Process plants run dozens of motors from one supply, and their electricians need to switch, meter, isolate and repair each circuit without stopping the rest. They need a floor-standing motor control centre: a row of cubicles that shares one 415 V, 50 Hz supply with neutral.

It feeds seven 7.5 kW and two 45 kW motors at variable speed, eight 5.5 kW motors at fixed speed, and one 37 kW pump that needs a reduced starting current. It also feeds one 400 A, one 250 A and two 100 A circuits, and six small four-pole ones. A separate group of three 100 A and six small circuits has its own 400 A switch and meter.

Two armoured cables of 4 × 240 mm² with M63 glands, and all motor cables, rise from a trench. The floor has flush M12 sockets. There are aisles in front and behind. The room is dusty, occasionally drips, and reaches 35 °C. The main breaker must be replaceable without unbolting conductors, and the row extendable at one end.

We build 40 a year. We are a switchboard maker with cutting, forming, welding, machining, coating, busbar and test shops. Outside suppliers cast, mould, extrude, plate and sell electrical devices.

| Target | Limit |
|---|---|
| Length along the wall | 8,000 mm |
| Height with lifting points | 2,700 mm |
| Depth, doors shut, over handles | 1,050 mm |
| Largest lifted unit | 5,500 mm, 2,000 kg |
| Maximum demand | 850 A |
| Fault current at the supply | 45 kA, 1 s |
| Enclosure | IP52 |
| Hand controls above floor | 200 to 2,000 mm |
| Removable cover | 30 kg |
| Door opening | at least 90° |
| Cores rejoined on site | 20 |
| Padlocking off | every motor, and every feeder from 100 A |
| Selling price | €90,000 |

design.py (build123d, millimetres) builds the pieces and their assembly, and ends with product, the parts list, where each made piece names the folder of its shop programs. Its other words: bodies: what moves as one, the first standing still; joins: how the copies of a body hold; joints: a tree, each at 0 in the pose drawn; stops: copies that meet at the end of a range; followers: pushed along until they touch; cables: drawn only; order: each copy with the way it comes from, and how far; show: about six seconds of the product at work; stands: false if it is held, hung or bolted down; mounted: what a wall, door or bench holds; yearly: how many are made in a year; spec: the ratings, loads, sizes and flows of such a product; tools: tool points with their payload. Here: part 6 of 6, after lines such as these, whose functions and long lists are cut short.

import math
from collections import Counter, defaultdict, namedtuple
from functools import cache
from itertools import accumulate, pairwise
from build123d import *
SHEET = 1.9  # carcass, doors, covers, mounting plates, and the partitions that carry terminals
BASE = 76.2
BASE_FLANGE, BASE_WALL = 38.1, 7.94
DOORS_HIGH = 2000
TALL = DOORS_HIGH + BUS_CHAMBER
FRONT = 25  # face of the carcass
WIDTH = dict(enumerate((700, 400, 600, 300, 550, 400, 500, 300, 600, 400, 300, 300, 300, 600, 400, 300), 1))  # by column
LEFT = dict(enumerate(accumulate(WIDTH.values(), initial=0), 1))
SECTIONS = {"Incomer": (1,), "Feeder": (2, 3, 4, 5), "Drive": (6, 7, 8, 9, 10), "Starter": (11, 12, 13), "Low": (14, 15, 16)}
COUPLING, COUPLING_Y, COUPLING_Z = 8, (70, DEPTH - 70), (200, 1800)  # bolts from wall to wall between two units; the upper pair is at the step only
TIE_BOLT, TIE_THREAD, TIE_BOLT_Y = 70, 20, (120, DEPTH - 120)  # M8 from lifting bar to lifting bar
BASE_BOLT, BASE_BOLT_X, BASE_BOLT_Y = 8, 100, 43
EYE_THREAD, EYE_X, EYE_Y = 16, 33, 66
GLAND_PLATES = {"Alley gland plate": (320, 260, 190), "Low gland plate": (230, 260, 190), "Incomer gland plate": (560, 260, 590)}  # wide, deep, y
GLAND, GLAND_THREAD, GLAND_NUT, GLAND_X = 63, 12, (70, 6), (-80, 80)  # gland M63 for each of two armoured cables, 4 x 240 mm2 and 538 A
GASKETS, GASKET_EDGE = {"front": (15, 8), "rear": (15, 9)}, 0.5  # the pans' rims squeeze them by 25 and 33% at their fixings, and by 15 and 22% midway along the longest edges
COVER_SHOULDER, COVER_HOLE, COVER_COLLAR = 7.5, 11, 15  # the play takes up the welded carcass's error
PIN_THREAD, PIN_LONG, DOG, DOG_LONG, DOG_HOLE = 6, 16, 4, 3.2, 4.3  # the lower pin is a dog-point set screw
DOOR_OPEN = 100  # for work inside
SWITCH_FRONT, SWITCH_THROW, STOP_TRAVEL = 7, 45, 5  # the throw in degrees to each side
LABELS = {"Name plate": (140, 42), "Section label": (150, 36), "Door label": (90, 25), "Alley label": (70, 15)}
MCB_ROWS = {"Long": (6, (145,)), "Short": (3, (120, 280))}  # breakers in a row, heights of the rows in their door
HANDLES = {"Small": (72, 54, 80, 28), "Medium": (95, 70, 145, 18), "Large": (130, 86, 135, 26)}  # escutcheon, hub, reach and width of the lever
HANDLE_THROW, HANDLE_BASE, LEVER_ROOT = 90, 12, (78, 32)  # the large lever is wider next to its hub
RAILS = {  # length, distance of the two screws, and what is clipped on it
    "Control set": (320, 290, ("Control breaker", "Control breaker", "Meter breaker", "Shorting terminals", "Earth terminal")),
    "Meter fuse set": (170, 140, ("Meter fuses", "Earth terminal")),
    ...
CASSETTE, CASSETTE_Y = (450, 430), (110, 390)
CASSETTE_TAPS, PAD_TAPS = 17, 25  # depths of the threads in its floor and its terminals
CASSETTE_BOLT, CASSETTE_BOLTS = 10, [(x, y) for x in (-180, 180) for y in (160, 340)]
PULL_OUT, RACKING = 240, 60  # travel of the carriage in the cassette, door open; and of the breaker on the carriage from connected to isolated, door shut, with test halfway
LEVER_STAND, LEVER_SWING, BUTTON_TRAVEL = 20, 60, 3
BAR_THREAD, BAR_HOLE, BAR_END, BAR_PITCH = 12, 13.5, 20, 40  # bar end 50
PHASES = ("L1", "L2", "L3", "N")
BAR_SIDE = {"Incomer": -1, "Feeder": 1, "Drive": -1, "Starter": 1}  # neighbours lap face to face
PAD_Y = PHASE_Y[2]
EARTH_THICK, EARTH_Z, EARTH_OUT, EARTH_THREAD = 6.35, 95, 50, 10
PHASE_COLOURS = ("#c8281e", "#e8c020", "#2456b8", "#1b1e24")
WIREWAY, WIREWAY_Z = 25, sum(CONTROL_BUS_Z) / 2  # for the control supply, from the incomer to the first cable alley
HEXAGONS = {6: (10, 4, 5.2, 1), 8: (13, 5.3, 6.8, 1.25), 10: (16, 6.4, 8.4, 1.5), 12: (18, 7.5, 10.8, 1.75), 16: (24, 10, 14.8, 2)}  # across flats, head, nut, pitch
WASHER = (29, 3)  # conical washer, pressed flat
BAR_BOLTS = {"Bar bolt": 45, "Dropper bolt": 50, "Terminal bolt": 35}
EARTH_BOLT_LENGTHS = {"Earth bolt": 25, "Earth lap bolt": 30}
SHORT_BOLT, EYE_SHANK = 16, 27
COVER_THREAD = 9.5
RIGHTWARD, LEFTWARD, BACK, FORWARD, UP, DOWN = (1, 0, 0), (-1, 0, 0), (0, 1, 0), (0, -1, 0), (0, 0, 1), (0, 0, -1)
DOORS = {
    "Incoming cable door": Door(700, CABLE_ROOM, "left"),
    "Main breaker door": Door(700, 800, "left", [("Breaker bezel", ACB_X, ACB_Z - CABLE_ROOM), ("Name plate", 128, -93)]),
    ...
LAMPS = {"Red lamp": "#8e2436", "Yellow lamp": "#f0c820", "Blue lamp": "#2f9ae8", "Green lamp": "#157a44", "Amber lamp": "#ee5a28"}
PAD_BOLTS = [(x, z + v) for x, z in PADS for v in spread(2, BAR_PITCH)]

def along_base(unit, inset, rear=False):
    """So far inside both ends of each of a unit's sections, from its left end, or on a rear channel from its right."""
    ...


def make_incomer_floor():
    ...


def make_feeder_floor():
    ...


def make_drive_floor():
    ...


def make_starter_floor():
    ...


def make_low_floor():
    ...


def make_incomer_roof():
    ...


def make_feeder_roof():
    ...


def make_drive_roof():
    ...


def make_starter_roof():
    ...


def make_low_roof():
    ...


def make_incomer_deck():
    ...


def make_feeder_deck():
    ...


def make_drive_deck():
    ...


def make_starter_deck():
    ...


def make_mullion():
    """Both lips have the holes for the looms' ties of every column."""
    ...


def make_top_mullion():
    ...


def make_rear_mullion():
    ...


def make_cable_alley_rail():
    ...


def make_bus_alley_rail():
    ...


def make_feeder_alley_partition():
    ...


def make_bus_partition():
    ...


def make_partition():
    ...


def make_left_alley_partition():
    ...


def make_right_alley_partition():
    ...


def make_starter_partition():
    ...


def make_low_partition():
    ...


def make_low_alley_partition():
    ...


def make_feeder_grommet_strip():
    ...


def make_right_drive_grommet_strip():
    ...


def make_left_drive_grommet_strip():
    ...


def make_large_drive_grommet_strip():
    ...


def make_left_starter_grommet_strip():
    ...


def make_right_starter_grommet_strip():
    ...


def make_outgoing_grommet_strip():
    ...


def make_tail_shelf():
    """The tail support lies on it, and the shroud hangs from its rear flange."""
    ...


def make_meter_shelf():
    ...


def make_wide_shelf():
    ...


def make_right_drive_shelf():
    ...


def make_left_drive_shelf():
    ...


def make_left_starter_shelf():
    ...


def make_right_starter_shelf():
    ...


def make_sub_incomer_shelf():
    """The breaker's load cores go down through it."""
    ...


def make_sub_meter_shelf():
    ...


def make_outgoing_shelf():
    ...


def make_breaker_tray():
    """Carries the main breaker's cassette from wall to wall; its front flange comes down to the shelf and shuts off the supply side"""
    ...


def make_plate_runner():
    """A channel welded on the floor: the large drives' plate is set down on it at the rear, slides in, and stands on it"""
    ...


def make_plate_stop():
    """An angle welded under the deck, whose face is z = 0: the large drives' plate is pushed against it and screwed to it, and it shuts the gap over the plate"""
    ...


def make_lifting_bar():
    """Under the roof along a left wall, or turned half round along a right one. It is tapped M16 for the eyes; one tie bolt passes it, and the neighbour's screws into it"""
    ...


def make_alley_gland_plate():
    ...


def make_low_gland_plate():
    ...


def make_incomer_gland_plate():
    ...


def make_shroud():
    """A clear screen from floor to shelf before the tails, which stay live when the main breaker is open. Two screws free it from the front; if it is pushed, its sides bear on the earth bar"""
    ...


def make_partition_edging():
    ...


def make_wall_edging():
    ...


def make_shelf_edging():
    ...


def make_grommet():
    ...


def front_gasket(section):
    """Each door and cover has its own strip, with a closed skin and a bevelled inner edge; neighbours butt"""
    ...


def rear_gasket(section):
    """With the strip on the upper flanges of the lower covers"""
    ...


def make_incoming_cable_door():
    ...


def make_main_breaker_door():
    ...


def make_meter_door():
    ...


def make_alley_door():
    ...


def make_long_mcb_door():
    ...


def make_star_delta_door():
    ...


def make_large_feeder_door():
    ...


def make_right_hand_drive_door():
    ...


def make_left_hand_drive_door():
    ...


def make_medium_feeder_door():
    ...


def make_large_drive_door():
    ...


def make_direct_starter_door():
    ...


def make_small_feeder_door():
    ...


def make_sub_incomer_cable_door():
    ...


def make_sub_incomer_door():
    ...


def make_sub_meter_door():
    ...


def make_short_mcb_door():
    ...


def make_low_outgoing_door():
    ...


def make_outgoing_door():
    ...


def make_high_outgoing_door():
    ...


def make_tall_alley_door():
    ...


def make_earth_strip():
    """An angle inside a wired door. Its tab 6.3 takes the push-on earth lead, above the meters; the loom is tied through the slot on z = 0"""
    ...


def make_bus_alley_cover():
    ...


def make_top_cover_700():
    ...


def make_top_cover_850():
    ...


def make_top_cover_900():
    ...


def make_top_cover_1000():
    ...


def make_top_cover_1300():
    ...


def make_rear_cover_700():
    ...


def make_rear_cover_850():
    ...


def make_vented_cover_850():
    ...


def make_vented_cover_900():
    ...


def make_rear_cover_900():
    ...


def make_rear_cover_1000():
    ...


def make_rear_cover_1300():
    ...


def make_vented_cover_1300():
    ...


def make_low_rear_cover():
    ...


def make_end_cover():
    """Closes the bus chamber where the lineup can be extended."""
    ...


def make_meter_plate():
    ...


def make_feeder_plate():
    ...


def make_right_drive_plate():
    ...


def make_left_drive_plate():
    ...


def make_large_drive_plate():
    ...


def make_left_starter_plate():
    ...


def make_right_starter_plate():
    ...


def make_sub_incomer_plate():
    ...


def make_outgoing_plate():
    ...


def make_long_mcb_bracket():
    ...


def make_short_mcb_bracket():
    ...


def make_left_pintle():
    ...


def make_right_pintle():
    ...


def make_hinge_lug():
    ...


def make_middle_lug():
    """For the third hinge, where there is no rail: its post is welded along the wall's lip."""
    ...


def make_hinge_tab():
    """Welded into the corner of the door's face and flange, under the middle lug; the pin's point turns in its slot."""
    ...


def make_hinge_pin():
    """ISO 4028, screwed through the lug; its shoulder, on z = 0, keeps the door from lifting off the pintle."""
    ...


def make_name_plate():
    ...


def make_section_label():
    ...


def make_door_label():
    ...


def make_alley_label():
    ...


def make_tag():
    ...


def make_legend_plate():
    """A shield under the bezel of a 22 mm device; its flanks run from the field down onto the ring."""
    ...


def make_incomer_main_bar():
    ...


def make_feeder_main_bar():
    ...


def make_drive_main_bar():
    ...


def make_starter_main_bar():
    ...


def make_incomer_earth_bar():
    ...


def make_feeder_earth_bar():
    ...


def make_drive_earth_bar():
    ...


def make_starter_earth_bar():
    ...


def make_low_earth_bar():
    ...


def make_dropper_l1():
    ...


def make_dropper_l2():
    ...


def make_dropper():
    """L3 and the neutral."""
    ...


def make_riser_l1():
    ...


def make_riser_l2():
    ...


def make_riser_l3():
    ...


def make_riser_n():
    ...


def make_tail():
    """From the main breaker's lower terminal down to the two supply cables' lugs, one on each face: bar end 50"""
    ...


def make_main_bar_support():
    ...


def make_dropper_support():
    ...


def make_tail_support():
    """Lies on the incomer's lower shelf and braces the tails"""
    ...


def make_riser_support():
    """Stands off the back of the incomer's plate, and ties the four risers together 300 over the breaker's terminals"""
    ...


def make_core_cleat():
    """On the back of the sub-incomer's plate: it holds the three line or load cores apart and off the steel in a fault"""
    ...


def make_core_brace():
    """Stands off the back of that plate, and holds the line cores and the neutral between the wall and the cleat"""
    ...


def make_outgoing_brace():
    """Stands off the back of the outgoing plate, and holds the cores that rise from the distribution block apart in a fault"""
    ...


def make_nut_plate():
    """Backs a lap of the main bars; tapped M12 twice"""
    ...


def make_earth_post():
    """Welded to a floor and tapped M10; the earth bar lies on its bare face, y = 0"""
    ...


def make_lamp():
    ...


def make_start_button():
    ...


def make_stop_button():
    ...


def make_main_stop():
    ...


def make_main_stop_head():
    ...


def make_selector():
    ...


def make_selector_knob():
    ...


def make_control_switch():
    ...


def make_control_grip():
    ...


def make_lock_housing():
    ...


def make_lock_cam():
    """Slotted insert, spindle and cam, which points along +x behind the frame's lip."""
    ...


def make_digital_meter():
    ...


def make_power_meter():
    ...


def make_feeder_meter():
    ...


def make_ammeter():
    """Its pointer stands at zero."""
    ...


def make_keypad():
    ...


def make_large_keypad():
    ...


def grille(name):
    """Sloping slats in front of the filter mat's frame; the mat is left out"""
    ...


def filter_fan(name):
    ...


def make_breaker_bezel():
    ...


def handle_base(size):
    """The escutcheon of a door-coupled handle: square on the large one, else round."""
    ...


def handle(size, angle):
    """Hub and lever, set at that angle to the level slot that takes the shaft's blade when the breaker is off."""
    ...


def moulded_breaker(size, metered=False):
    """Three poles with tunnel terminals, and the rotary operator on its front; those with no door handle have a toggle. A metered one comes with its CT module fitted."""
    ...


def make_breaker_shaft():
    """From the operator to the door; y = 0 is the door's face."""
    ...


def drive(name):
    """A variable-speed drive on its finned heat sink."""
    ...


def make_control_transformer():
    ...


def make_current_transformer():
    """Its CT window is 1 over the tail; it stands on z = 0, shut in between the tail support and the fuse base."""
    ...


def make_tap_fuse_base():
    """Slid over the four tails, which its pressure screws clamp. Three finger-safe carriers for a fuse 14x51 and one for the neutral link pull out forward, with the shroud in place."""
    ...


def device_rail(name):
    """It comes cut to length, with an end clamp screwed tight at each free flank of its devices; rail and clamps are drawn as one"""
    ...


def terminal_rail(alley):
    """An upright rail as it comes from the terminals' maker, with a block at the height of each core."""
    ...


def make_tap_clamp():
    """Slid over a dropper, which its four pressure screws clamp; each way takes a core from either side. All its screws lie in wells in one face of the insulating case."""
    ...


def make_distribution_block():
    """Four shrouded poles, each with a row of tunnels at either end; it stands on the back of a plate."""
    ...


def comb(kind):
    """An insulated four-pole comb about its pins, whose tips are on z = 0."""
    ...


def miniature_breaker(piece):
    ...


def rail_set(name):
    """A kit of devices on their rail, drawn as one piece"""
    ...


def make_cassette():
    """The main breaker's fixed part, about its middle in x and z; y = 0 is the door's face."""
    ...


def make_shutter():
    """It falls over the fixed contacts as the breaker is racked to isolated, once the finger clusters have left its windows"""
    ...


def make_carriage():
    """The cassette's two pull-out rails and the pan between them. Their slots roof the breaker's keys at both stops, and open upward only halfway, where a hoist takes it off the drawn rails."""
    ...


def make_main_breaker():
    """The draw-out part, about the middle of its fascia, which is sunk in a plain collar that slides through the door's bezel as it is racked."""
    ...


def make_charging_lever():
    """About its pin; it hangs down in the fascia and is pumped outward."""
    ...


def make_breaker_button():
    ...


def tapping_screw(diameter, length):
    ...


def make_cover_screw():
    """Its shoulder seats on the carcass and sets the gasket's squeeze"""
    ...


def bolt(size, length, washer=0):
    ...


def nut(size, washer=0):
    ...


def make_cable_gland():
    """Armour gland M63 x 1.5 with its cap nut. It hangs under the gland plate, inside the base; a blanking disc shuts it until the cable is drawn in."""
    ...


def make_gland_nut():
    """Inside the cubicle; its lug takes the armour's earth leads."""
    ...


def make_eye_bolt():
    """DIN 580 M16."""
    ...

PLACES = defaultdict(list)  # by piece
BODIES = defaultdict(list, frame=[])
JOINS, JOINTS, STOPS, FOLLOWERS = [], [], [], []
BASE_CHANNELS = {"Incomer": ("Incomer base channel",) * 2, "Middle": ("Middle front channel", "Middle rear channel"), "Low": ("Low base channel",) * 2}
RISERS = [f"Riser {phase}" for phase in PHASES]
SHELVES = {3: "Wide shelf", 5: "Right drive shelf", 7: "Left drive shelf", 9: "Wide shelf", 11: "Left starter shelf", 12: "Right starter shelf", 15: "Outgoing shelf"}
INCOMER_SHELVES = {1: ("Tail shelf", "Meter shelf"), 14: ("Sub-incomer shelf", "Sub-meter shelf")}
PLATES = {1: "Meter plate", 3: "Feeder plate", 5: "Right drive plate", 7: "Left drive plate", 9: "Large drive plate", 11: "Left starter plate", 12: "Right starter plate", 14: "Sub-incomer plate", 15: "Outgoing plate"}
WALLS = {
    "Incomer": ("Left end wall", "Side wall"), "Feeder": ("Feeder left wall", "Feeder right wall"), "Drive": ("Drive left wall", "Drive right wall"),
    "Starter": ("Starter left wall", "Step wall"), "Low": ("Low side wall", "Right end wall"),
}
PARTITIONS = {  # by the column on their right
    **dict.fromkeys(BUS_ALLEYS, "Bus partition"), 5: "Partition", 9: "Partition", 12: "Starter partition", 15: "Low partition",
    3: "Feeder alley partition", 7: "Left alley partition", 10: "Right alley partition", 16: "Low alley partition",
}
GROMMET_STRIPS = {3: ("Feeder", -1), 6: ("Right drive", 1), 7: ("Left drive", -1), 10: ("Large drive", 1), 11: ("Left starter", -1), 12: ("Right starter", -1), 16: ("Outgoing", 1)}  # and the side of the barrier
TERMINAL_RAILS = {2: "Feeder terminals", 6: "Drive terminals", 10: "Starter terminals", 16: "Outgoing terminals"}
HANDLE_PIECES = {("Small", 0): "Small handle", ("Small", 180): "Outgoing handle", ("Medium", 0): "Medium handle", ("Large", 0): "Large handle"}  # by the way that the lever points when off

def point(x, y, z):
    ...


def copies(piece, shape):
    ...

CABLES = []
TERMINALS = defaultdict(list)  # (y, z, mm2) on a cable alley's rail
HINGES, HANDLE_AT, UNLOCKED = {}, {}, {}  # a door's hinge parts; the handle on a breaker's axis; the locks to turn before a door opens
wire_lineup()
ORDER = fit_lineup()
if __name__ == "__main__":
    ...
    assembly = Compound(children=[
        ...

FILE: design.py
        *copies("Incomer floor", make_incomer_floor()),  # Incomer floor
        *copies("Feeder floor", make_feeder_floor()),  # Feeder floor
        *copies("Drive floor", make_drive_floor()),  # Drive floor
        *copies("Starter floor", make_starter_floor()),  # Starter floor
        *copies("Low floor", make_low_floor()),  # Low floor
        *copies("Incomer roof", make_incomer_roof()),  # Incomer roof
        *copies("Feeder roof", make_feeder_roof()),  # Feeder roof
        *copies("Drive roof", make_drive_roof()),  # Drive roof
        *copies("Starter roof", make_starter_roof()),  # Starter roof
        *copies("Low roof", make_low_roof()),  # Low roof
        *copies("Incomer deck", make_incomer_deck()),  # Incomer deck
        *copies("Feeder deck", make_feeder_deck()),  # Feeder deck
        *copies("Drive deck", make_drive_deck()),  # Drive deck
        *copies("Starter deck", make_starter_deck()),  # Starter deck
        *copies("Mullion", make_mullion()),  # Mullion
        *copies("Top mullion", make_top_mullion()),  # Top mullion
        *copies("Rear mullion", make_rear_mullion()),  # Rear mullion
        *copies("Cable alley rail", make_cable_alley_rail()),  # Cable alley rail
        *copies("Bus alley rail", make_bus_alley_rail()),  # Bus alley rail
        *copies("Partition", make_partition()),  # Partition
        *copies("Bus partition", make_bus_partition()),  # Bus partition
        *copies("Low partition", make_low_partition()),  # Low partition
        *copies("Starter partition", make_starter_partition()),  # Starter partition
        *copies("Feeder alley partition", make_feeder_alley_partition()),  # Feeder alley partition
        *copies("Left alley partition", make_left_alley_partition()),  # Left alley partition
        *copies("Right alley partition", make_right_alley_partition()),  # Right alley partition
        *copies("Low alley partition", make_low_alley_partition()),  # Low alley partition
        *copies("Feeder grommet strip", make_feeder_grommet_strip()),  # Feeder grommet strip
        *copies("Right drive grommet strip", make_right_drive_grommet_strip()),  # Right drive grommet strip
        *copies("Left drive grommet strip", make_left_drive_grommet_strip()),  # Left drive grommet strip
        *copies("Large drive grommet strip", make_large_drive_grommet_strip()),  # Large drive grommet strip
        *copies("Left starter grommet strip", make_left_starter_grommet_strip()),  # Left starter grommet strip
        *copies("Right starter grommet strip", make_right_starter_grommet_strip()),  # Right starter grommet strip
        *copies("Outgoing grommet strip", make_outgoing_grommet_strip()),  # Outgoing grommet strip
        *copies("Partition edging", make_partition_edging()),  # Partition edging
        *copies("Wall edging", make_wall_edging()),  # Wall edging
        *copies("Shelf edging", make_shelf_edging()),  # Shelf edging
        *copies("Grommet", make_grommet()),  # Grommet
        *copies("Tail shelf", make_tail_shelf()),  # Tail shelf
        *copies("Meter shelf", make_meter_shelf()),  # Meter shelf
        *copies("Wide shelf", make_wide_shelf()),  # Wide shelf
        *copies("Right drive shelf", make_right_drive_shelf()),  # Right drive shelf
        *copies("Left drive shelf", make_left_drive_shelf()),  # Left drive shelf
        *copies("Left starter shelf", make_left_starter_shelf()),  # Left starter shelf
        *copies("Right starter shelf", make_right_starter_shelf()),  # Right starter shelf
        *copies("Sub-incomer shelf", make_sub_incomer_shelf()),  # Sub-incomer shelf
        *copies("Sub-meter shelf", make_sub_meter_shelf()),  # Sub-meter shelf
        *copies("Outgoing shelf", make_outgoing_shelf()),  # Outgoing shelf
        *copies("Breaker tray", make_breaker_tray()),  # Breaker tray
        *copies("Plate runner", make_plate_runner()),  # Plate runner
        *copies("Plate stop", make_plate_stop()),  # Plate stop
        *copies("Lifting bar", make_lifting_bar()),  # Lifting bar
        *copies("Earth post", make_earth_post()),  # Earth post
        *copies("Alley gland plate", make_alley_gland_plate()),  # Alley gland plate
        *copies("Low gland plate", make_low_gland_plate()),  # Low gland plate
        *copies("Incomer gland plate", make_incomer_gland_plate()),  # Incomer gland plate
        *copies("Cable gland", make_cable_gland()),  # Cable gland
        *copies("Gland nut", make_gland_nut()),  # Gland nut
        *copies("Shroud", make_shroud()),  # Shroud
        *copies("Incoming cable door", make_incoming_cable_door()),  # Incoming cable door
        *copies("Main breaker door", make_main_breaker_door()),  # Main breaker door
        *copies("Meter door", make_meter_door()),  # Meter door
        *copies("Alley door", make_alley_door()),  # Alley door
        *copies("Long MCB door", make_long_mcb_door()),  # Long MCB door
        *copies("Star-delta door", make_star_delta_door()),  # Star-delta door
        *copies("Large feeder door", make_large_feeder_door()),  # Large feeder door
        *copies("Right-hand drive door", make_right_hand_drive_door()),  # Right-hand drive door
        *copies("Left-hand drive door", make_left_hand_drive_door()),  # Left-hand drive door
        *copies("Medium feeder door", make_medium_feeder_door()),  # Medium feeder door
        *copies("Large drive door", make_large_drive_door()),  # Large drive door
        *copies("Direct starter door", make_direct_starter_door()),  # Direct starter door
        *copies("Small feeder door", make_small_feeder_door()),  # Small feeder door
        *copies("Sub-incomer cable door", make_sub_incomer_cable_door()),  # Sub-incomer cable door
        *copies("Sub-incomer door", make_sub_incomer_door()),  # Sub-incomer door
        *copies("Sub-meter door", make_sub_meter_door()),  # Sub-meter door
        *copies("Short MCB door", make_short_mcb_door()),  # Short MCB door
        *copies("Low outgoing door", make_low_outgoing_door()),  # Low outgoing door
        *copies("Outgoing door", make_outgoing_door()),  # Outgoing door
        *copies("High outgoing door", make_high_outgoing_door()),  # High outgoing door
        *copies("Tall alley door", make_tall_alley_door()),  # Tall alley door
        *copies("Left pintle", make_left_pintle()),  # Left pintle
        *copies("Right pintle", make_right_pintle()),  # Right pintle
        *copies("Hinge lug", make_hinge_lug()),  # Hinge lug
        *copies("Middle lug", make_middle_lug()),  # Middle lug
        *copies("Hinge tab", make_hinge_tab()),  # Hinge tab
        *copies("Hinge pin", make_hinge_pin()),  # Hinge pin
        *copies("Bus alley cover", make_bus_alley_cover()),  # Bus alley cover
        *copies("Top cover 700", make_top_cover_700()),  # Top cover 700
        *copies("Top cover 850", make_top_cover_850()),  # Top cover 850
        *copies("Top cover 900", make_top_cover_900()),  # Top cover 900
        *copies("Top cover 1000", make_top_cover_1000()),  # Top cover 1000
        *copies("Top cover 1300", make_top_cover_1300()),  # Top cover 1300
        *copies("Rear cover 700", make_rear_cover_700()),  # Rear cover 700
        *copies("Rear cover 850", make_rear_cover_850()),  # Rear cover 850
        *copies("Vented cover 850", make_vented_cover_850()),  # Vented cover 850
        *copies("Vented cover 900", make_vented_cover_900()),  # Vented cover 900
        *copies("Rear cover 900", make_rear_cover_900()),  # Rear cover 900
        *copies("Rear cover 1000", make_rear_cover_1000()),  # Rear cover 1000
        *copies("Rear cover 1300", make_rear_cover_1300()),  # Rear cover 1300
        *copies("Vented cover 1300", make_vented_cover_1300()),  # Vented cover 1300
        *copies("Low rear cover", make_low_rear_cover()),  # Low rear cover
        *copies("End cover", make_end_cover()),  # End cover
        *copies("Meter plate", make_meter_plate()),  # Meter plate
        *copies("Feeder plate", make_feeder_plate()),  # Feeder plate
        *copies("Right drive plate", make_right_drive_plate()),  # Right drive plate
        *copies("Left drive plate", make_left_drive_plate()),  # Left drive plate
        *copies("Large drive plate", make_large_drive_plate()),  # Large drive plate
        *copies("Left starter plate", make_left_starter_plate()),  # Left starter plate
        *copies("Right starter plate", make_right_starter_plate()),  # Right starter plate
        *copies("Sub-incomer plate", make_sub_incomer_plate()),  # Sub-incomer plate
        *copies("Outgoing plate", make_outgoing_plate()),  # Outgoing plate
        *copies("Long MCB bracket", make_long_mcb_bracket()),  # Long MCB bracket
        *copies("Short MCB bracket", make_short_mcb_bracket()),  # Short MCB bracket
        *copies("Name plate", make_name_plate()),  # Name plate
        *copies("Section label", make_section_label()),  # Section label
        *copies("Door label", make_door_label()),  # Door label
        *copies("Alley label", make_alley_label()),  # Alley label
        *copies("Tag", make_tag()),  # Tag
        *copies("Legend plate", make_legend_plate()),  # Legend plate
        *copies("Incomer main bar L1", make_incomer_main_bar()),  # Incomer main bar L1
        *copies("Incomer main bar L2", make_incomer_main_bar()),  # Incomer main bar L2
        *copies("Incomer main bar L3", make_incomer_main_bar()),  # Incomer main bar L3
        *copies("Incomer main bar N", make_incomer_main_bar()),  # Incomer main bar N
        *copies("Feeder main bar L1", make_feeder_main_bar()),  # Feeder main bar L1
        *copies("Feeder main bar L2", make_feeder_main_bar()),  # Feeder main bar L2
        *copies("Feeder main bar L3", make_feeder_main_bar()),  # Feeder main bar L3
        *copies("Feeder main bar N", make_feeder_main_bar()),  # Feeder main bar N
        *copies("Drive main bar L1", make_drive_main_bar()),  # Drive main bar L1
        *copies("Drive main bar L2", make_drive_main_bar()),  # Drive main bar L2
        *copies("Drive main bar L3", make_drive_main_bar()),  # Drive main bar L3
        *copies("Drive main bar N", make_drive_main_bar()),  # Drive main bar N
        *copies("Starter main bar L1", make_starter_main_bar()),  # Starter main bar L1
        *copies("Starter main bar L2", make_starter_main_bar()),  # Starter main bar L2
        *copies("Starter main bar L3", make_starter_main_bar()),  # Starter main bar L3
        *copies("Starter main bar N", make_starter_main_bar()),  # Starter main bar N
        *copies("Incomer earth bar", make_incomer_earth_bar()),  # Incomer earth bar
        *copies("Feeder earth bar", make_feeder_earth_bar()),  # Feeder earth bar
        *copies("Drive earth bar", make_drive_earth_bar()),  # Drive earth bar
        *copies("Starter earth bar", make_starter_earth_bar()),  # Starter earth bar
        *copies("Low earth bar", make_low_earth_bar()),  # Low earth bar
        *copies("Riser L1", make_riser_l1()),  # Riser L1
        *copies("Riser L2", make_riser_l2()),  # Riser L2
        *copies("Riser L3", make_riser_l3()),  # Riser L3
        *copies("Riser N", make_riser_n()),  # Riser N
        *copies("Dropper L1", make_dropper_l1()),  # Dropper L1
        *copies("Dropper L2", make_dropper_l2()),  # Dropper L2
        *copies("Dropper L3", make_dropper()),  # Dropper L3
        *copies("Dropper N", make_dropper()),  # Dropper N
        *copies("Tail L1", make_tail()),  # Tail L1
        *copies("Tail L2", make_tail()),  # Tail L2
        *copies("Tail L3", make_tail()),  # Tail L3
        *copies("Tail N", make_tail()),  # Tail N
        *copies("Main bar support", make_main_bar_support()),  # Main bar support
        *copies("Dropper support", make_dropper_support()),  # Dropper support
        *copies("Tail support", make_tail_support()),  # Tail support
        *copies("Riser support", make_riser_support()),  # Riser support
        *copies("Core cleat", make_core_cleat()),  # Core cleat
        *copies("Core brace", make_core_brace()),  # Core brace
        *copies("Outgoing brace", make_outgoing_brace()),  # Outgoing brace
        *copies("Nut plate", make_nut_plate()),  # Nut plate
        *copies("Incomer front gasket", front_gasket("Incomer")),  # Incomer front gasket
        *copies("Feeder front gasket", front_gasket("Feeder")),  # Feeder front gasket
        *copies("Drive front gasket", front_gasket("Drive")),  # Drive front gasket
        *copies("Starter front gasket", front_gasket("Starter")),  # Starter front gasket
        *copies("Low front gasket", front_gasket("Low")),  # Low front gasket
        *copies("Incomer rear gasket", rear_gasket("Incomer")),  # Incomer rear gasket
        *copies("Feeder rear gasket", rear_gasket("Feeder")),  # Feeder rear gasket
        *copies("Drive rear gasket", rear_gasket("Drive")),  # Drive rear gasket

        *copies("Starter rear gasket", rear_gasket("Starter")),  # Starter rear gasket
        *copies("Low rear gasket", rear_gasket("Low")),  # Low rear gasket
        *copies("Red lamp", make_lamp()),  # Red lamp
        *copies("Yellow lamp", make_lamp()),  # Yellow lamp
        *copies("Blue lamp", make_lamp()),  # Blue lamp
        *copies("Green lamp", make_lamp()),  # Green lamp
        *copies("Amber lamp", make_lamp()),  # Amber lamp
        *copies("Lock housing", make_lock_housing()),  # Lock housing
        *copies("Lock cam", make_lock_cam()),  # Lock cam
        *copies("Start button", make_start_button()),  # Start button
        *copies("Stop button", make_stop_button()),  # Stop button
        *copies("Main stop", make_main_stop()),  # Main stop
        *copies("Main stop head", make_main_stop_head()),  # Main stop head
        *copies("Selector", make_selector()),  # Selector
        *copies("Selector knob", make_selector_knob()),  # Selector knob
        *copies("Control switch", make_control_switch()),  # Control switch
        *copies("Control grip", make_control_grip()),  # Control grip
        *copies("Digital meter", make_digital_meter()),  # Digital meter
        *copies("Power meter", make_power_meter()),  # Power meter
        *copies("Feeder meter", make_feeder_meter()),  # Feeder meter
        *copies("Ammeter", make_ammeter()),  # Ammeter
        *copies("CT ammeter", make_ammeter()),  # CT ammeter
        *copies("Keypad", make_keypad()),  # Keypad
        *copies("Large keypad", make_large_keypad()),  # Large keypad
        *copies("Filter fan", filter_fan("Filter fan")),  # Filter fan
        *copies("Large filter fan", filter_fan("Large filter fan")),  # Large filter fan
        *copies("Exhaust fan", filter_fan("Exhaust fan")),  # Exhaust fan
        *copies("Outlet filter", grille("Outlet filter")),  # Outlet filter
        *copies("Rear filter", grille("Rear filter")),  # Rear filter
        *copies("Breaker bezel", make_breaker_bezel()),  # Breaker bezel
        *copies("Small handle base", handle_base("Small")),  # Small handle base
        *copies("Small handle", handle("Small", 0)),  # Small handle
        *copies("Outgoing handle base", handle_base("Small")),  # Outgoing handle base
        *copies("Outgoing handle", handle("Small", 180)),  # Outgoing handle
        *copies("Medium handle base", handle_base("Medium")),  # Medium handle base
        *copies("Medium handle", handle("Medium", 0)),  # Medium handle
        *copies("Large handle base", handle_base("Large")),  # Large handle base
        *copies("Large handle", handle("Large", 0)),  # Large handle
        *copies("Drive breaker", moulded_breaker("Drive")),  # Drive breaker
        *copies("Group breaker", moulded_breaker("Group")),  # Group breaker
        *copies("Small breaker", moulded_breaker("Small")),  # Small breaker
        *copies("Small breaker shaft", make_breaker_shaft()),  # Small breaker shaft
        *copies("Large breaker", moulded_breaker("Large")),  # Large breaker
        *copies("Large breaker shaft", make_breaker_shaft()),  # Large breaker shaft
        *copies("Small metered breaker", moulded_breaker("Small", metered=True)),  # Small metered breaker
        *copies("Small metered breaker shaft", make_breaker_shaft()),  # Small metered breaker shaft
        *copies("Medium metered breaker", moulded_breaker("Medium", metered=True)),  # Medium metered breaker
        *copies("Medium metered breaker shaft", make_breaker_shaft()),  # Medium metered breaker shaft
        *copies("Large metered breaker", moulded_breaker("Large", metered=True)),  # Large metered breaker
        *copies("Large metered breaker shaft", make_breaker_shaft()),  # Large metered breaker shaft
        *copies("Small drive", drive("Small drive")),  # Small drive
        *copies("Large drive", drive("Large drive")),  # Large drive
        *copies("Control set", rail_set("Control set")),  # Control set
        *copies("Meter fuse set", rail_set("Meter fuse set")),  # Meter fuse set
        *copies("Direct starter", rail_set("Direct starter")),  # Direct starter
        *copies("Star-delta starter", rail_set("Star-delta starter")),  # Star-delta starter
        *copies("Long rail", device_rail("Long rail")),  # Long rail
        *copies("Short rail", device_rail("Short rail")),  # Short rail
        *copies("Feeder terminals", terminal_rail(2)),  # Feeder terminals
        *copies("Drive terminals", terminal_rail(6)),  # Drive terminals
        *copies("Starter terminals", terminal_rail(10)),  # Starter terminals
        *copies("Outgoing terminals", terminal_rail(16)),  # Outgoing terminals
        *copies("Miniature breaker", miniature_breaker("Miniature breaker")),  # Miniature breaker
        *copies("Long comb", comb("Long")),  # Long comb
        *copies("Short comb", comb("Short")),  # Short comb
        *copies("Tap clamp", make_tap_clamp()),  # Tap clamp
        *copies("Distribution block", make_distribution_block()),  # Distribution block
        *copies("Control transformer", make_control_transformer()),  # Control transformer
        *copies("Current transformer", make_current_transformer()),  # Current transformer
        *copies("Tap fuse base", make_tap_fuse_base()),  # Tap fuse base
        *copies("Cassette", make_cassette()),  # Cassette
        *copies("Shutter", make_shutter()),  # Shutter
        *copies("Carriage", make_carriage()),  # Carriage
        *copies("Main breaker", make_main_breaker()),  # Main breaker
        *copies("Charging lever", make_charging_lever()),  # Charging lever
        *copies("Close button", make_breaker_button()),  # Close button
        *copies("Trip button", make_breaker_button()),  # Trip button
        *copies("Eye bolt", make_eye_bolt()),  # Eye bolt
        *copies("Screw", tapping_screw(4.8, 13)),  # Screw
        *copies("Sheet screw", tapping_screw(4.8, 9.5)),  # Sheet screw
        *copies("Riser support screw", tapping_screw(4.8, 32)),  # Riser support screw
        *copies("Name plate screw", tapping_screw(2.9, 6.5)),  # Name plate screw
        *copies("Cover screw", make_cover_screw()),  # Cover screw
        *copies("Support screw", tapping_screw(5.5, 32)),  # Support screw
        *copies("Base bolt", bolt(BASE_BOLT, SHORT_BOLT)),  # Base bolt
        *copies("Cassette bolt", bolt(CASSETTE_BOLT, SHORT_BOLT)),  # Cassette bolt
        *copies("Earth bolt", bolt(EARTH_THREAD, EARTH_BOLT_LENGTHS["Earth bolt"], WASHER[1])),  # Earth bolt
        *copies("Earth lap bolt", bolt(EARTH_THREAD, EARTH_BOLT_LENGTHS["Earth lap bolt"], WASHER[1])),  # Earth lap bolt
        *copies("Earth strip", make_earth_strip()),  # Earth strip
        *copies("Earth nut", nut(EARTH_THREAD)),  # Earth nut
        *copies("Coupling bolt", bolt(COUPLING, SHORT_BOLT)),  # Coupling bolt
        *copies("Tie bolt", bolt(COUPLING, TIE_BOLT)),  # Tie bolt
        *copies("Coupling nut", nut(COUPLING)),  # Coupling nut
        *copies("Bar bolt", bolt(BAR_THREAD, BAR_BOLTS["Bar bolt"], WASHER[1])),  # Bar bolt
        *copies("Dropper bolt", bolt(BAR_THREAD, BAR_BOLTS["Dropper bolt"], WASHER[1])),  # Dropper bolt
        *copies("Terminal bolt", bolt(BAR_THREAD, BAR_BOLTS["Terminal bolt"], WASHER[1])),  # Terminal bolt
        *copies("Bar nut", nut(BAR_THREAD, WASHER[1])),  # Bar nut
    ])


# ---------------------------------------------------------------- The product

def folder_of(name):
    return name.lower().replace(" ", "_").replace("-", "_")


def made(material, finish, *names, **more):
    return {name: {"folder": folder_of(name), "material": material, "finish": finish, **more} for name in names}


def bought(what, finish, grams, material="PA6 V0", **more):
    return {"bought": what, "finish": finish, "material": material, "grams": grams, **more}


def each(piece, sections=SECTIONS):
    return [f"{section} {piece}" for section in sections]


def thread(size, start, way, length, male=False):
    return {"male": male, "d": size, "pitch": HEXAGONS[size][3], "from": list(start), "to": [p + length * k for p, k in zip(start, way)]}


def moved(kind, value, *tags):
    return {f"{kind} {tag}": value for tag in tags}


PAINT, BLACK, DARK, GREY, WHITE, YELLOW, RED = "#b2cde8 paint", "#1b1e24 plastic", "#3b4657 plastic", "#8593a6 plastic", "#d3dfe8 plastic", "#e6c23c plastic", "#d8303c plastic"
ACB = "draw-out air circuit breaker, 4-pole 415 V 1000 A 50 kA, hand-charged, with undervoltage release, shunt trip, closing coil, auxiliary contacts, cassette and shutter"
LOCK = "clip-in quarter-turn cam lock, 22 mm, grip 40"
SELECTOR = "clip-in 22 mm selector switch, three positions with detent, 230 V 6 A"
CONTROL_SWITCH = "clip-in 22 mm breaker control switch, trip-neutral-close with spring return, 230 V 16 A"
MAIN_STOP = "clip-in 22 mm latching emergency stop switch, break contact, 230 V 6 A"
MCCB_RATINGS = {"Small": (100, 1700, 2200), "Medium": (250, 2800, 3600), "Large": (400, 7000, 8500)}  # amperes; grams, and with the CT module
SHOWN = ("1A", "1B", "3A", "3B", "5A", "5C", "7B", "9A", "10B", "12B", "14B", "15B")
SHOWN_SWITCHES = [tag for tag in SHOWN if f"switch {tag}" in BODIES]
SHOWN_LOCKS = [lock for tag in SHOWN for lock in UNLOCKED[tag]]
HANDLES_OFF = {f"handle {tag}": -turned for tag, _, turned in HANDLE_AT.values()}
HANDLES_ON = {name: off + HANDLE_THROW for name, off in HANDLES_OFF.items()}

product = {
    "name": "Motor control centre",
    "yearly": 40,
    "pieces": {
        **{name: piece for unit, pair in BASE_CHANNELS.items() for rear, member in enumerate(pair) for name, piece in made(
            "mild steel S235", "#23272e paint", member,
            threads=[thread(BASE_BOLT, (x, BASE_BOLT_Y - FRONT - BASE_FLANGE, BASE), DOWN, BASE_WALL) for x in along_base(unit, BASE_BOLT_X, rear)]).items()},
        **made("mild steel S235", "#23272e paint", "Cross channel"),
        **made("steel DC01", PAINT, *[name for pair in WALLS.values() for name in pair], *each("floor"), *each("roof"), *each("deck", BAR_SIDE)),
        **made("steel DC01", PAINT, "Mullion", "Top mullion", "Rear mullion", "Cable alley rail", "Bus alley rail", *PARTITIONS.values()),
        **made("steel DC01", PAINT, *INCOMER_SHELVES[1], *INCOMER_SHELVES[14], *SHELVES.values(), "Breaker tray", "Plate runner", "Plate stop", *DOORS, "Bus alley cover", "Low rear cover", "End cover"),
        **made("steel DC01", PAINT, *[name for name in PLACES if name.startswith(("Top cover", "Rear cover", "Vented cover"))]),
        **made("mild steel S235", PAINT, "Lifting bar", "Earth post"),
        **made("structural steel S355", PAINT, "Left pintle", "Right pintle", "Hinge lug", "Middle lug"),
        **made("steel DC01", PAINT, "Hinge tab"),
        **made("stainless steel 304", "stainless steel", "Earth strip"),  # masked while its door is coated
        **made("mild steel S235", "zinc steel", "Nut plate"),
        **made("galvanised steel DX51D", "zinc steel", *PLATES.values(), "Long MCB bracket", "Short MCB bracket"),
        **made("aluminium 5052-H32", "aluminium", *GLAND_PLATES),
        **made("aluminium 5052-H32", "#1b1e24 paint", "Legend plate"),
        **made("acrylic", BLACK, *LABELS, "Tag"),
        **{name: piece for riser, colour in zip(RISERS, PHASE_COLOURS) for name, piece in made("copper ETP", f"{colour} paint", riser).items()},  # the live bars' paint is insulating epoxy; all but the feeder and drive main bars are tinned under it
        **{f"{name} {phase}": piece for phase, colour in zip(PHASES, PHASE_COLOURS)
           for name, piece in made("copper ETP", f"{colour} paint", *each("main bar", BAR_SIDE), "Dropper", "Tail").items()},
        **{name: piece for phase, colour in zip(PHASES[:2], PHASE_COLOURS) for name, piece in made("copper ETP", f"{colour} paint", f"Dropper {phase}").items()},  # these two are shorter
        **made("copper ETP", "copper", *each("earth bar", ("Feeder", "Drive", "Starter"))),
        **made("copper ETP", "tin", *each("earth bar", ("Incomer", "Low"))),  # these two reach outside
        **made("GPO-3 laminate", "#a8392e plastic", "Main bar support", "Dropper support", "Tail support", "Riser support", "Core cleat", "Core brace", "Outgoing brace"),
        **made("PC V0", "clear", "Shroud"),
        **made("rubber CR", "black rubber", *[f"{name} grommet strip" for name, _ in GROMMET_STRIPS.values()]),
        "Partition edging": bought("EPDM grommet edging for sheet 1.5, 1950 long", "black rubber", 60, "rubber EPDM"),
        "Wall edging": bought("EPDM grommet edging for sheet 4, 1950 long", "black rubber", 68, "rubber EPDM"),
        "Shelf edging": bought("EPDM grommet edging for sheet 1.5, 380 long", "black rubber", 12, "rubber EPDM"),
        "Grommet": bought(f"EPDM grommet for a hole {WIREWAY} in sheet 4", "black rubber", 3, "rubber EPDM"),
        "Cable gland": bought("brass armour cable gland M63x1.5 with blanking disc", "nickel", 660, "brass", threads=[{"male": True, "d": GLAND, "pitch": 1.5, "from": [0, 0, 0], "to": [0, 0, -GLAND_THREAD]}]),
        "Gland nut": bought("brass earthing lock nut M63x1.5 with earth lug", "nickel", 145, "brass", threads=[{"male": False, "d": GLAND, "pitch": 1.5, "from": [0, 0, 0], "to": [0, 0, GLAND_NUT[1]]}]),
        **{name: {"bought": f"self-adhesive soft EPDM foam gasket strip {wide} x {thick}, 20 kPa" + ", one edge bevelled" * (side == "front"), "material": "foam", "finish": "grey rubber"}
           for side, (wide, thick) in GASKETS.items() for name in each(f"{side} gasket")},
        "Lock housing": bought(LOCK, "#dcca78 plastic", 14),
        "Lock cam": bought(LOCK, "zinc steel", 55, "zinc"),
        **{name: bought(f"clip-in 22 mm LED pilot lamp, {name.split()[0].lower()}, 230 V 1 W", f"{colour} plastic", 22) for name, colour in LAMPS.items()},
        "Start button": bought("clip-in 22 mm push button, green, 230 V 6 A", "#157a44 plastic", 35),
        "Stop button": bought("clip-in 22 mm latching mushroom button, 230 V 6 A", RED, 50),
        "Main stop": bought(MAIN_STOP, YELLOW, 40),
        "Main stop head": bought(MAIN_STOP, RED, 18),
        "Selector": bought(SELECTOR, YELLOW, 60),
        "Selector knob": bought(SELECTOR, "#d8481e plastic", 12),
        "Control switch": bought(CONTROL_SWITCH, GREY, 110),
        "Control grip": bought(CONTROL_SWITCH, BLACK, 50),
        "Digital meter": bought("digital panel meter 96 x 96, 230 V 3 W", DARK, 280, inside="#3a1230 plastic"),
        "Power meter": bought("energy meter 96 x 96, 415 V 5 A, 4 W", DARK, 380, inside="#62748c plastic"),
        "Feeder meter": bought("three-line multifunction meter 96 x 96, 415 V 5 A, 4 W", "#4b586b plastic", 340, inside="#2a1828 plastic"),
        "Ammeter": bought("moving-iron ammeter 96 x 96, 15/5 A with sixfold overload scale, 1 W", "#74869e plastic", 240, inside="#a9bccf plastic"),
        "CT ammeter": bought("moving-iron ammeter 96 x 96, 100/5 A with sixfold overload scale, 1 W", "#74869e plastic", 240, inside="#a9bccf plastic"),
        "Keypad": bought("remote drive keypad, 5 V 1 W", DARK, 70, inside="#3a1230 plastic"),
        "Large keypad": bought("remote drive control panel, 24 V 2 W", DARK, 150, inside=GREY),
        "Filter fan": bought("snap-in filter fan 204 x 204, 230 V 20 W, 100 m3/h", "#b4c6dc plastic", 850, "ABS V0"),
        "Large filter fan": bought("snap-in filter fan 204 x 204, 230 V 35 W, 230 m3/h", "#b4c6dc plastic", 1250, "ABS V0"),
        "Outlet filter": bought("snap-in outlet filter 204 x 204", "#b4c6dc plastic", 280, "ABS V0"),
        "Exhaust fan": bought("snap-in filter fan 323 x 323, blowing out, with plug-in terminals, 230 V 70 W, 550 m3/h", "#b4c6dc plastic", 3200, "ABS V0"),
        "Rear filter": bought("snap-in outlet filter 323 x 323", "#b4c6dc plastic", 750, "ABS V0"),
        "Breaker bezel": bought("clip-in door sealing frame 330 x 290 for the air circuit breaker", BLACK, 420),
        **{piece + part: bought(f"door-coupling rotary handle for a {MCCB_RATINGS[size][0]} A breaker, level for off ({3 + angle // 30} o'clock) and upright for on, padlockable, with door interlock", finish, HANDLES[size][0], **more)
           for (size, angle), piece in HANDLE_PIECES.items()
           for part, finish, more in ((" base", "#b9cfdf plastic" if size == "Large" else "#262c38 plastic", {}), ("", "#52647a plastic" if size == "Large" else "#262c38 plastic", {"inside": RED}))},
        "Cassette": bought(ACB, "zinc steel", 28000, "steel", threads=[
            *[thread(BAR_THREAD, (x, PAD_Y, z), FORWARD, PAD_TAPS) for x, z in PAD_BOLTS], *[thread(CASSETTE_BOLT, (x, y, -CASSETTE[1] / 2), UP, CASSETTE_TAPS) for x, y in CASSETTE_BOLTS]]),
        "Shutter": bought(ACB, RED, 600, "BMC"),
        "Carriage": bought(ACB, "zinc steel", 4000, "steel"),
        "Main breaker": bought(ACB, "#c3d8e2 plastic", 52000, "BMC"),
        "Charging lever": bought(ACB, "#a9bfd0 plastic", 60),
        "Close button": bought(ACB, "#4f6878 plastic", 8),
        "Trip button": bought(ACB, "#a8386a plastic", 8),
        **{name + part: bought(f"moulded case circuit breaker, 3-pole 415 V {amperes} A 50 kA, with {module}auxiliary contacts, rotary operator and shaft", *look)
           for size, (amperes, plain, metered) in MCCB_RATINGS.items()
           for name, module, grams in ((f"{size} breaker", "", plain), (f"{size} metered breaker", f"a module of three CTs {amperes}/5, shorting links and fused voltage taps, ", metered)) if name in PLACES
           for part, look in (("", (DARK, grams, "BMC")), (" shaft", ("zinc steel", 170, "steel")))},
        "Drive breaker": bought("moulded case circuit breaker, 3-pole 415 V 25 A 50 kA, finger-safe, with auxiliary contact and padlock hasp", DARK, 900, "BMC"),
        "Group breaker": bought("moulded case circuit breaker, 3-pole 415 V 63 A 50 kA, with padlock hasp", DARK, 900, "BMC"),
        "Small drive": bought("variable-speed drive 415 V 17 A, loss 220 W", DARK, 3800, "PC-ABS V0"),
        "Large drive": bought("variable-speed drive 415 V 88 A, loss 880 W", DARK, 24000, "PC-ABS V0"),
        "Control transformer": bought("control transformer 415/230 V 630 VA", "blackened steel", 7500, "steel"),
        "Current transformer": bought("window current transformer 1000/5 A 15 VA", "#27508c plastic", 450),
        "Miniature breaker": bought("miniature circuit breaker, 4-pole 415 V 32 A", WHITE, 480, inside="#2c3f78 plastic"),
        **{f"{kind} comb": bought(f"insulated comb busbar for clamp terminals, 4-pole 80 A, {4 * count} pins", GREY, 90 * count, "copper") for kind, (count, _) in MCB_ROWS.items()},
        "Tap fuse base": bought("shrouded busbar fuse base for 100 mm centres, 4-pole 415 V, with three HRC fuses 14x51 gG 16 A 100 kA and a neutral link", GREY, 2200),
        "Meter fuse set": bought("rail kit: fuse switch, 4-pole 415 V, with three HRC fuses 10x38 gG 2 A 100 kA, and earth terminal", WHITE, 400),
        "Control set": bought("rail kit: miniature circuit breakers 415 V 10 kA, two 2-pole 3 A and one 4-pole 2 A, six CT shorting terminals with earthed star point, and earth terminal", WHITE, 1300),
        "Direct starter": bought("direct starter kit on its rail, finger-safe: padlockable motor circuit breaker 415 V 20 A 50 kA with auxiliary contact, contactor 18 A, overload relay and CT 15/5, coil 230 V 3 W", WHITE, 1150),
        "Star-delta starter": bought("star-delta starter kit on its rail: three contactors 415 V 50 A, star bridge, overload relay and timer, coils 230 V 18 W", WHITE, 4830),
        "Tap clamp": bought("busbar terminal clamp in a finger-safe insulating case, for bars to 40 x 16, 800 A, two ways of 240 mm2 and twenty of 35", GREY, 1450, "aluminium"),
        "Distribution block": bought("shrouded power distribution terminal block, 4-pole 415 V 400 A", GREY, 3200),
        **{name: bought(f"DIN rail 35 x 15 fitted with {len(TERMINALS[alley])} terminal blocks: power, neutral, earth, control and 1 A fuse terminals", GREY, 1100 + sum(12 + round(2.5 * size) for _, _, size in TERMINALS[alley]))
           for alley, name in TERMINAL_RAILS.items()},
        **{name: bought(f"mounting set of top-hat section TH35-7.5, {length} long, and its screw end clamps", "zinc steel", round(0.35 * length) + 30, "steel") for name, (length, _, _) in RAILS.items() if name.endswith("rail")},
        "Hinge pin": bought(f"dog-point set screw ISO 4028 M6x{PIN_LONG} with locking patch", "zinc steel", 2.5, "steel", threads=[thread(PIN_THREAD, (0, 0, PIN_LONG - DOG_LONG), DOWN, PIN_LONG - DOG_LONG, True)]),
        "Eye bolt": bought("eye bolt DIN 580 M16", "zinc steel", 280, "steel", threads=[thread(EYE_THREAD, (0, 0, 0), DOWN, EYE_SHANK, True)]),
        **{name: bought(f"hexagon bolt M12x{length} 8.8 with captive conical washer", "zinc steel", length + 25, "steel", threads=[thread(BAR_THREAD, (0, 0, 0), DOWN, length - WASHER[1], True)])
           for name, length in BAR_BOLTS.items()},
        "Bar nut": bought("hexagon nut M12 with captive conical washer", "zinc steel", 28, "steel", threads=[thread(BAR_THREAD, (0, 0, 0), UP, WASHER[1] + HEXAGONS[BAR_THREAD][2])]),
        "Screw": {"bought": "TAPPING 4.8x13"},
        "Sheet screw": {"bought": "TAPPING 4.8x9.5"},
        "Riser support screw": {"bought": "TAPPING 4.8x32"},
        "Name plate screw": {"bought": "TAPPING 2.9x6.5"},
        "Cover screw": bought(f"self-tapping shoulder screw 5.5, pan head with collar, shoulder {COVER_SHOULDER} by {FRONT}", "zinc steel", 12, "steel", threads=[
            {"male": True, "d": 5.5, "pitch": -1.8, "from": [0, 0, -FRONT], "to": [0, 0, -FRONT - COVER_THREAD]}]),
        "Support screw": {"bought": "TAPPING 5.5x32"},
        "Base bolt": {"bought": "ISO4017 M8x16"},
        "Cassette bolt": {"bought": "ISO4017 M10x16"},
        **{name: bought(f"hexagon bolt M10x{length} 8.8 with captive serrated conical lock washer", "zinc steel", length + 12, "steel", threads=[thread(EARTH_THREAD, (0, 0, 0), DOWN, length - WASHER[1], True)])
           for name, length in EARTH_BOLT_LENGTHS.items()},
        "Earth nut": {"bought": "ISO4032 M10"},
        "Coupling bolt": {"bought": "ISO4017 M8x16"},
        "Tie bolt": {"bought": f"ISO4017 M8x{TIE_BOLT}"},
        "Coupling nut": {"bought": "ISO4032 M8"},
    },
    "bodies": dict(BODIES),
    # A gasket is stuck to every wall, rail and mullion under it, not to the wall alone. Nuts or collars draw the snapped locks, handles and 22 mm devices tight
    "joins": JOINS,
    # A door that has a handle opens only with this at off. The small drives and direct starters have none: their doors need the key, and the finger-safe breaker behind is switched and padlocked there.
    # The main breaker's racking screw holds both its slides; springs return its lever, its buttons and the control switch
    # A door's range is all that its hinges allow; its restraint rope, one of the cables, takes over when it is forced against that stop.
    "joints": JOINTS,
    "stops": STOPS,
    "followers": FOLLOWERS,
    # Supplies
    #   415 V 50 Hz 1000 A: two site cables, glands, tails, main breaker, risers, main bars, droppers and their tap clamps.
    #   230 V 2.5 A: 16 A HRC fuses on tails L1 and L2, breaker, 630 VA transformer, breaker; 1 mm2 to door 1A, and 2.5 mm2 through a make contact of the main breaker to the four terminal rails, with a fuse terminal for each way;
    #     a motor's way takes it through a make contact of its own breaker.
    #   Meter voltages, 415 V 2 A: from the fuses on the tails through a four-pole breaker (1A), from the last droppers through 2 A HRC fuses (14A), and from the fused taps of the CT modules (3A, 7A, 11A, 11C).
    # Loads; the site's cables start at the terminals of the cable alley, or at the miniature breakers
    #   3A feeder, 400 A, and 7A feeder, 250 A: breaker and CT module; 240 and 120 mm2, neutrals 120.
    #   11A, 11C and 15A to 15C feeders, 100 A: breaker; 35 mm2 with neutral.
    #   3B motor, 37 kW 69 A: breaker, 35 mm2; main and delta contactors and six motor leads, 16 mm2; star contactor, 10 mm2.
    #   5A to 5D and 7B to 7D motors, 7.5 kW 17 A, 9A and 9B motors, 45 kW 88 A: breaker and drive; 6 and 35 mm2, with an earth core.
    #   11B, 11D, 11E and 12A to 12E motors, 5.5 kW 11 A: motor breaker, contactor and overload relay; 6 mm2, and 2.5 from the current transformer in L2 to the ammeter.
    #   3C six miniature breakers: 63 A group breaker and comb; 16 mm2 with neutral.
    #   14B sub-incomer, 400 A: breaker and distribution block, 240 mm2, neutral 120; from it column 15.
    #   15E six miniature breakers: the 100 A breaker of 15D and two combs; 25 mm2 with neutral.
    #   Coils, lamps, filter fans (20 and 35 W), meters and keypads: 1 mm2 in each door's loom. The exhaust fan (70 W): 1 mm2 from alley 10. Each stop button breaks its coil or its drive's enable.
    #   The main stop, a broken wire or the loss of the 230 V drops the main breaker's undervoltage release; the control switch fires its shunt trip.
    #   Three 1000/5 A transformers feed the incomer's meters through shorting terminals, where their star point is earthed; 2.5 mm2.
    # Earth: 120 mm2 from the earth bar to each supply gland; 35 mm2 to each terminal rail; 2.5 mm2 to the earth terminals in 1A and 14B, the control transformer and the strip of each door that carries devices.
    # The other doors and the covers are earthed by their pivots and screws, whose seats are left bare.
    # No way's wiring crosses a transport split. Only the control supply (two cores at each) and the sub-incomer's four cores and four meter leads do; they are landed on site.
    "cables": CABLES,
    "order": ORDER,
    "stands": False,
    "mounted": sorted({f"{name}-{k + 1}" for pair in BASE_CHANNELS.values() for name in pair for k in range(len(PLACES[name]))}),
    "show": [
        {"move": {**HANDLES_ON, **moved("switch", SWITCH_THROW, *SHOWN_SWITCHES)}, "seconds": 0.7},
        {"move": {"main stop": STOP_TRAVEL}, "seconds": 0.2},
        {"move": {**HANDLES_OFF, **moved("switch", 0, *SHOWN_SWITCHES)}, "seconds": 0.6},
        {"move": {"draw-out": RACKING}, "seconds": 0.5},
        {"move": dict.fromkeys(SHOWN_LOCKS, 90), "seconds": 0.4},
        {"move": moved("door", DOOR_OPEN, *SHOWN), "seconds": 1.4},
        {"move": {"carriage": PULL_OUT}, "seconds": 0.8},
        {"move": {"charging lever": LEVER_SWING}, "seconds": 0.4},
        {"move": {"charging lever": 0}, "seconds": 0.3},
        {"move": {"close button": BUTTON_TRAVEL}, "seconds": 0.3},
        {"move": {"close button": 0, "trip button": BUTTON_TRAVEL}, "seconds": 0.3},
        {"move": {"trip button": 0}, "seconds": 0.3},
    ],
    "spec": {
        "size": [LEFT[17] + 2 * EARTH_OUT, None, BASE + TALL + 64],  # over the earth terminals and the eyes
        "grams": 2250000,
        "volts": 415, "amps": 1000, "hz": 50, "ka": 50, "bil_kv": 8, "watts_lost": 5000, "cooling": "AF",
        # The breakers that stand through their doors are IP30 there. Sealant, which is not drawn, beds the end cover, the gland plates, the earth bar's ends and the joints between sections
        "ip": "IP52",
        "mates": [
            ["Long rail-1", "DIN rail"], ["Miniature breaker-1", "DIN foot"],
            ["Red lamp-1", "22 mm device"], ["Meter door-1", "22 mm hole", point(225, 0, DOORS_HIGH - 60), list(FORWARD)],
            ["Power meter-1", "meter 96", point(350, 0, DOORS_HIGH - 160), list(BACK)], ["Meter door-1", "cutout 96", point(140, 0, DOORS_HIGH - 160), list(FORWARD)],
            ["Tail L1-1", "bar end 50"], ["Incomer main bar L1-1", "bar end 50"], ["Long comb-1", "comb"],
            ["Cable gland-1", "gland M63"], ["Incomer gland plate-1", "gland hole M63", point(WIDTH[1] / 2 + GLAND_X[0], GLAND_PLATES["Incomer gland plate"][2], SHEET), list(DOWN)],
        ],
        "swap": {"pull": list(FORWARD), "grip": "Main breaker-1", "release": "door 1B", "live": False, "tools": True},  # the racking crank frees it, once it is open
    },
}
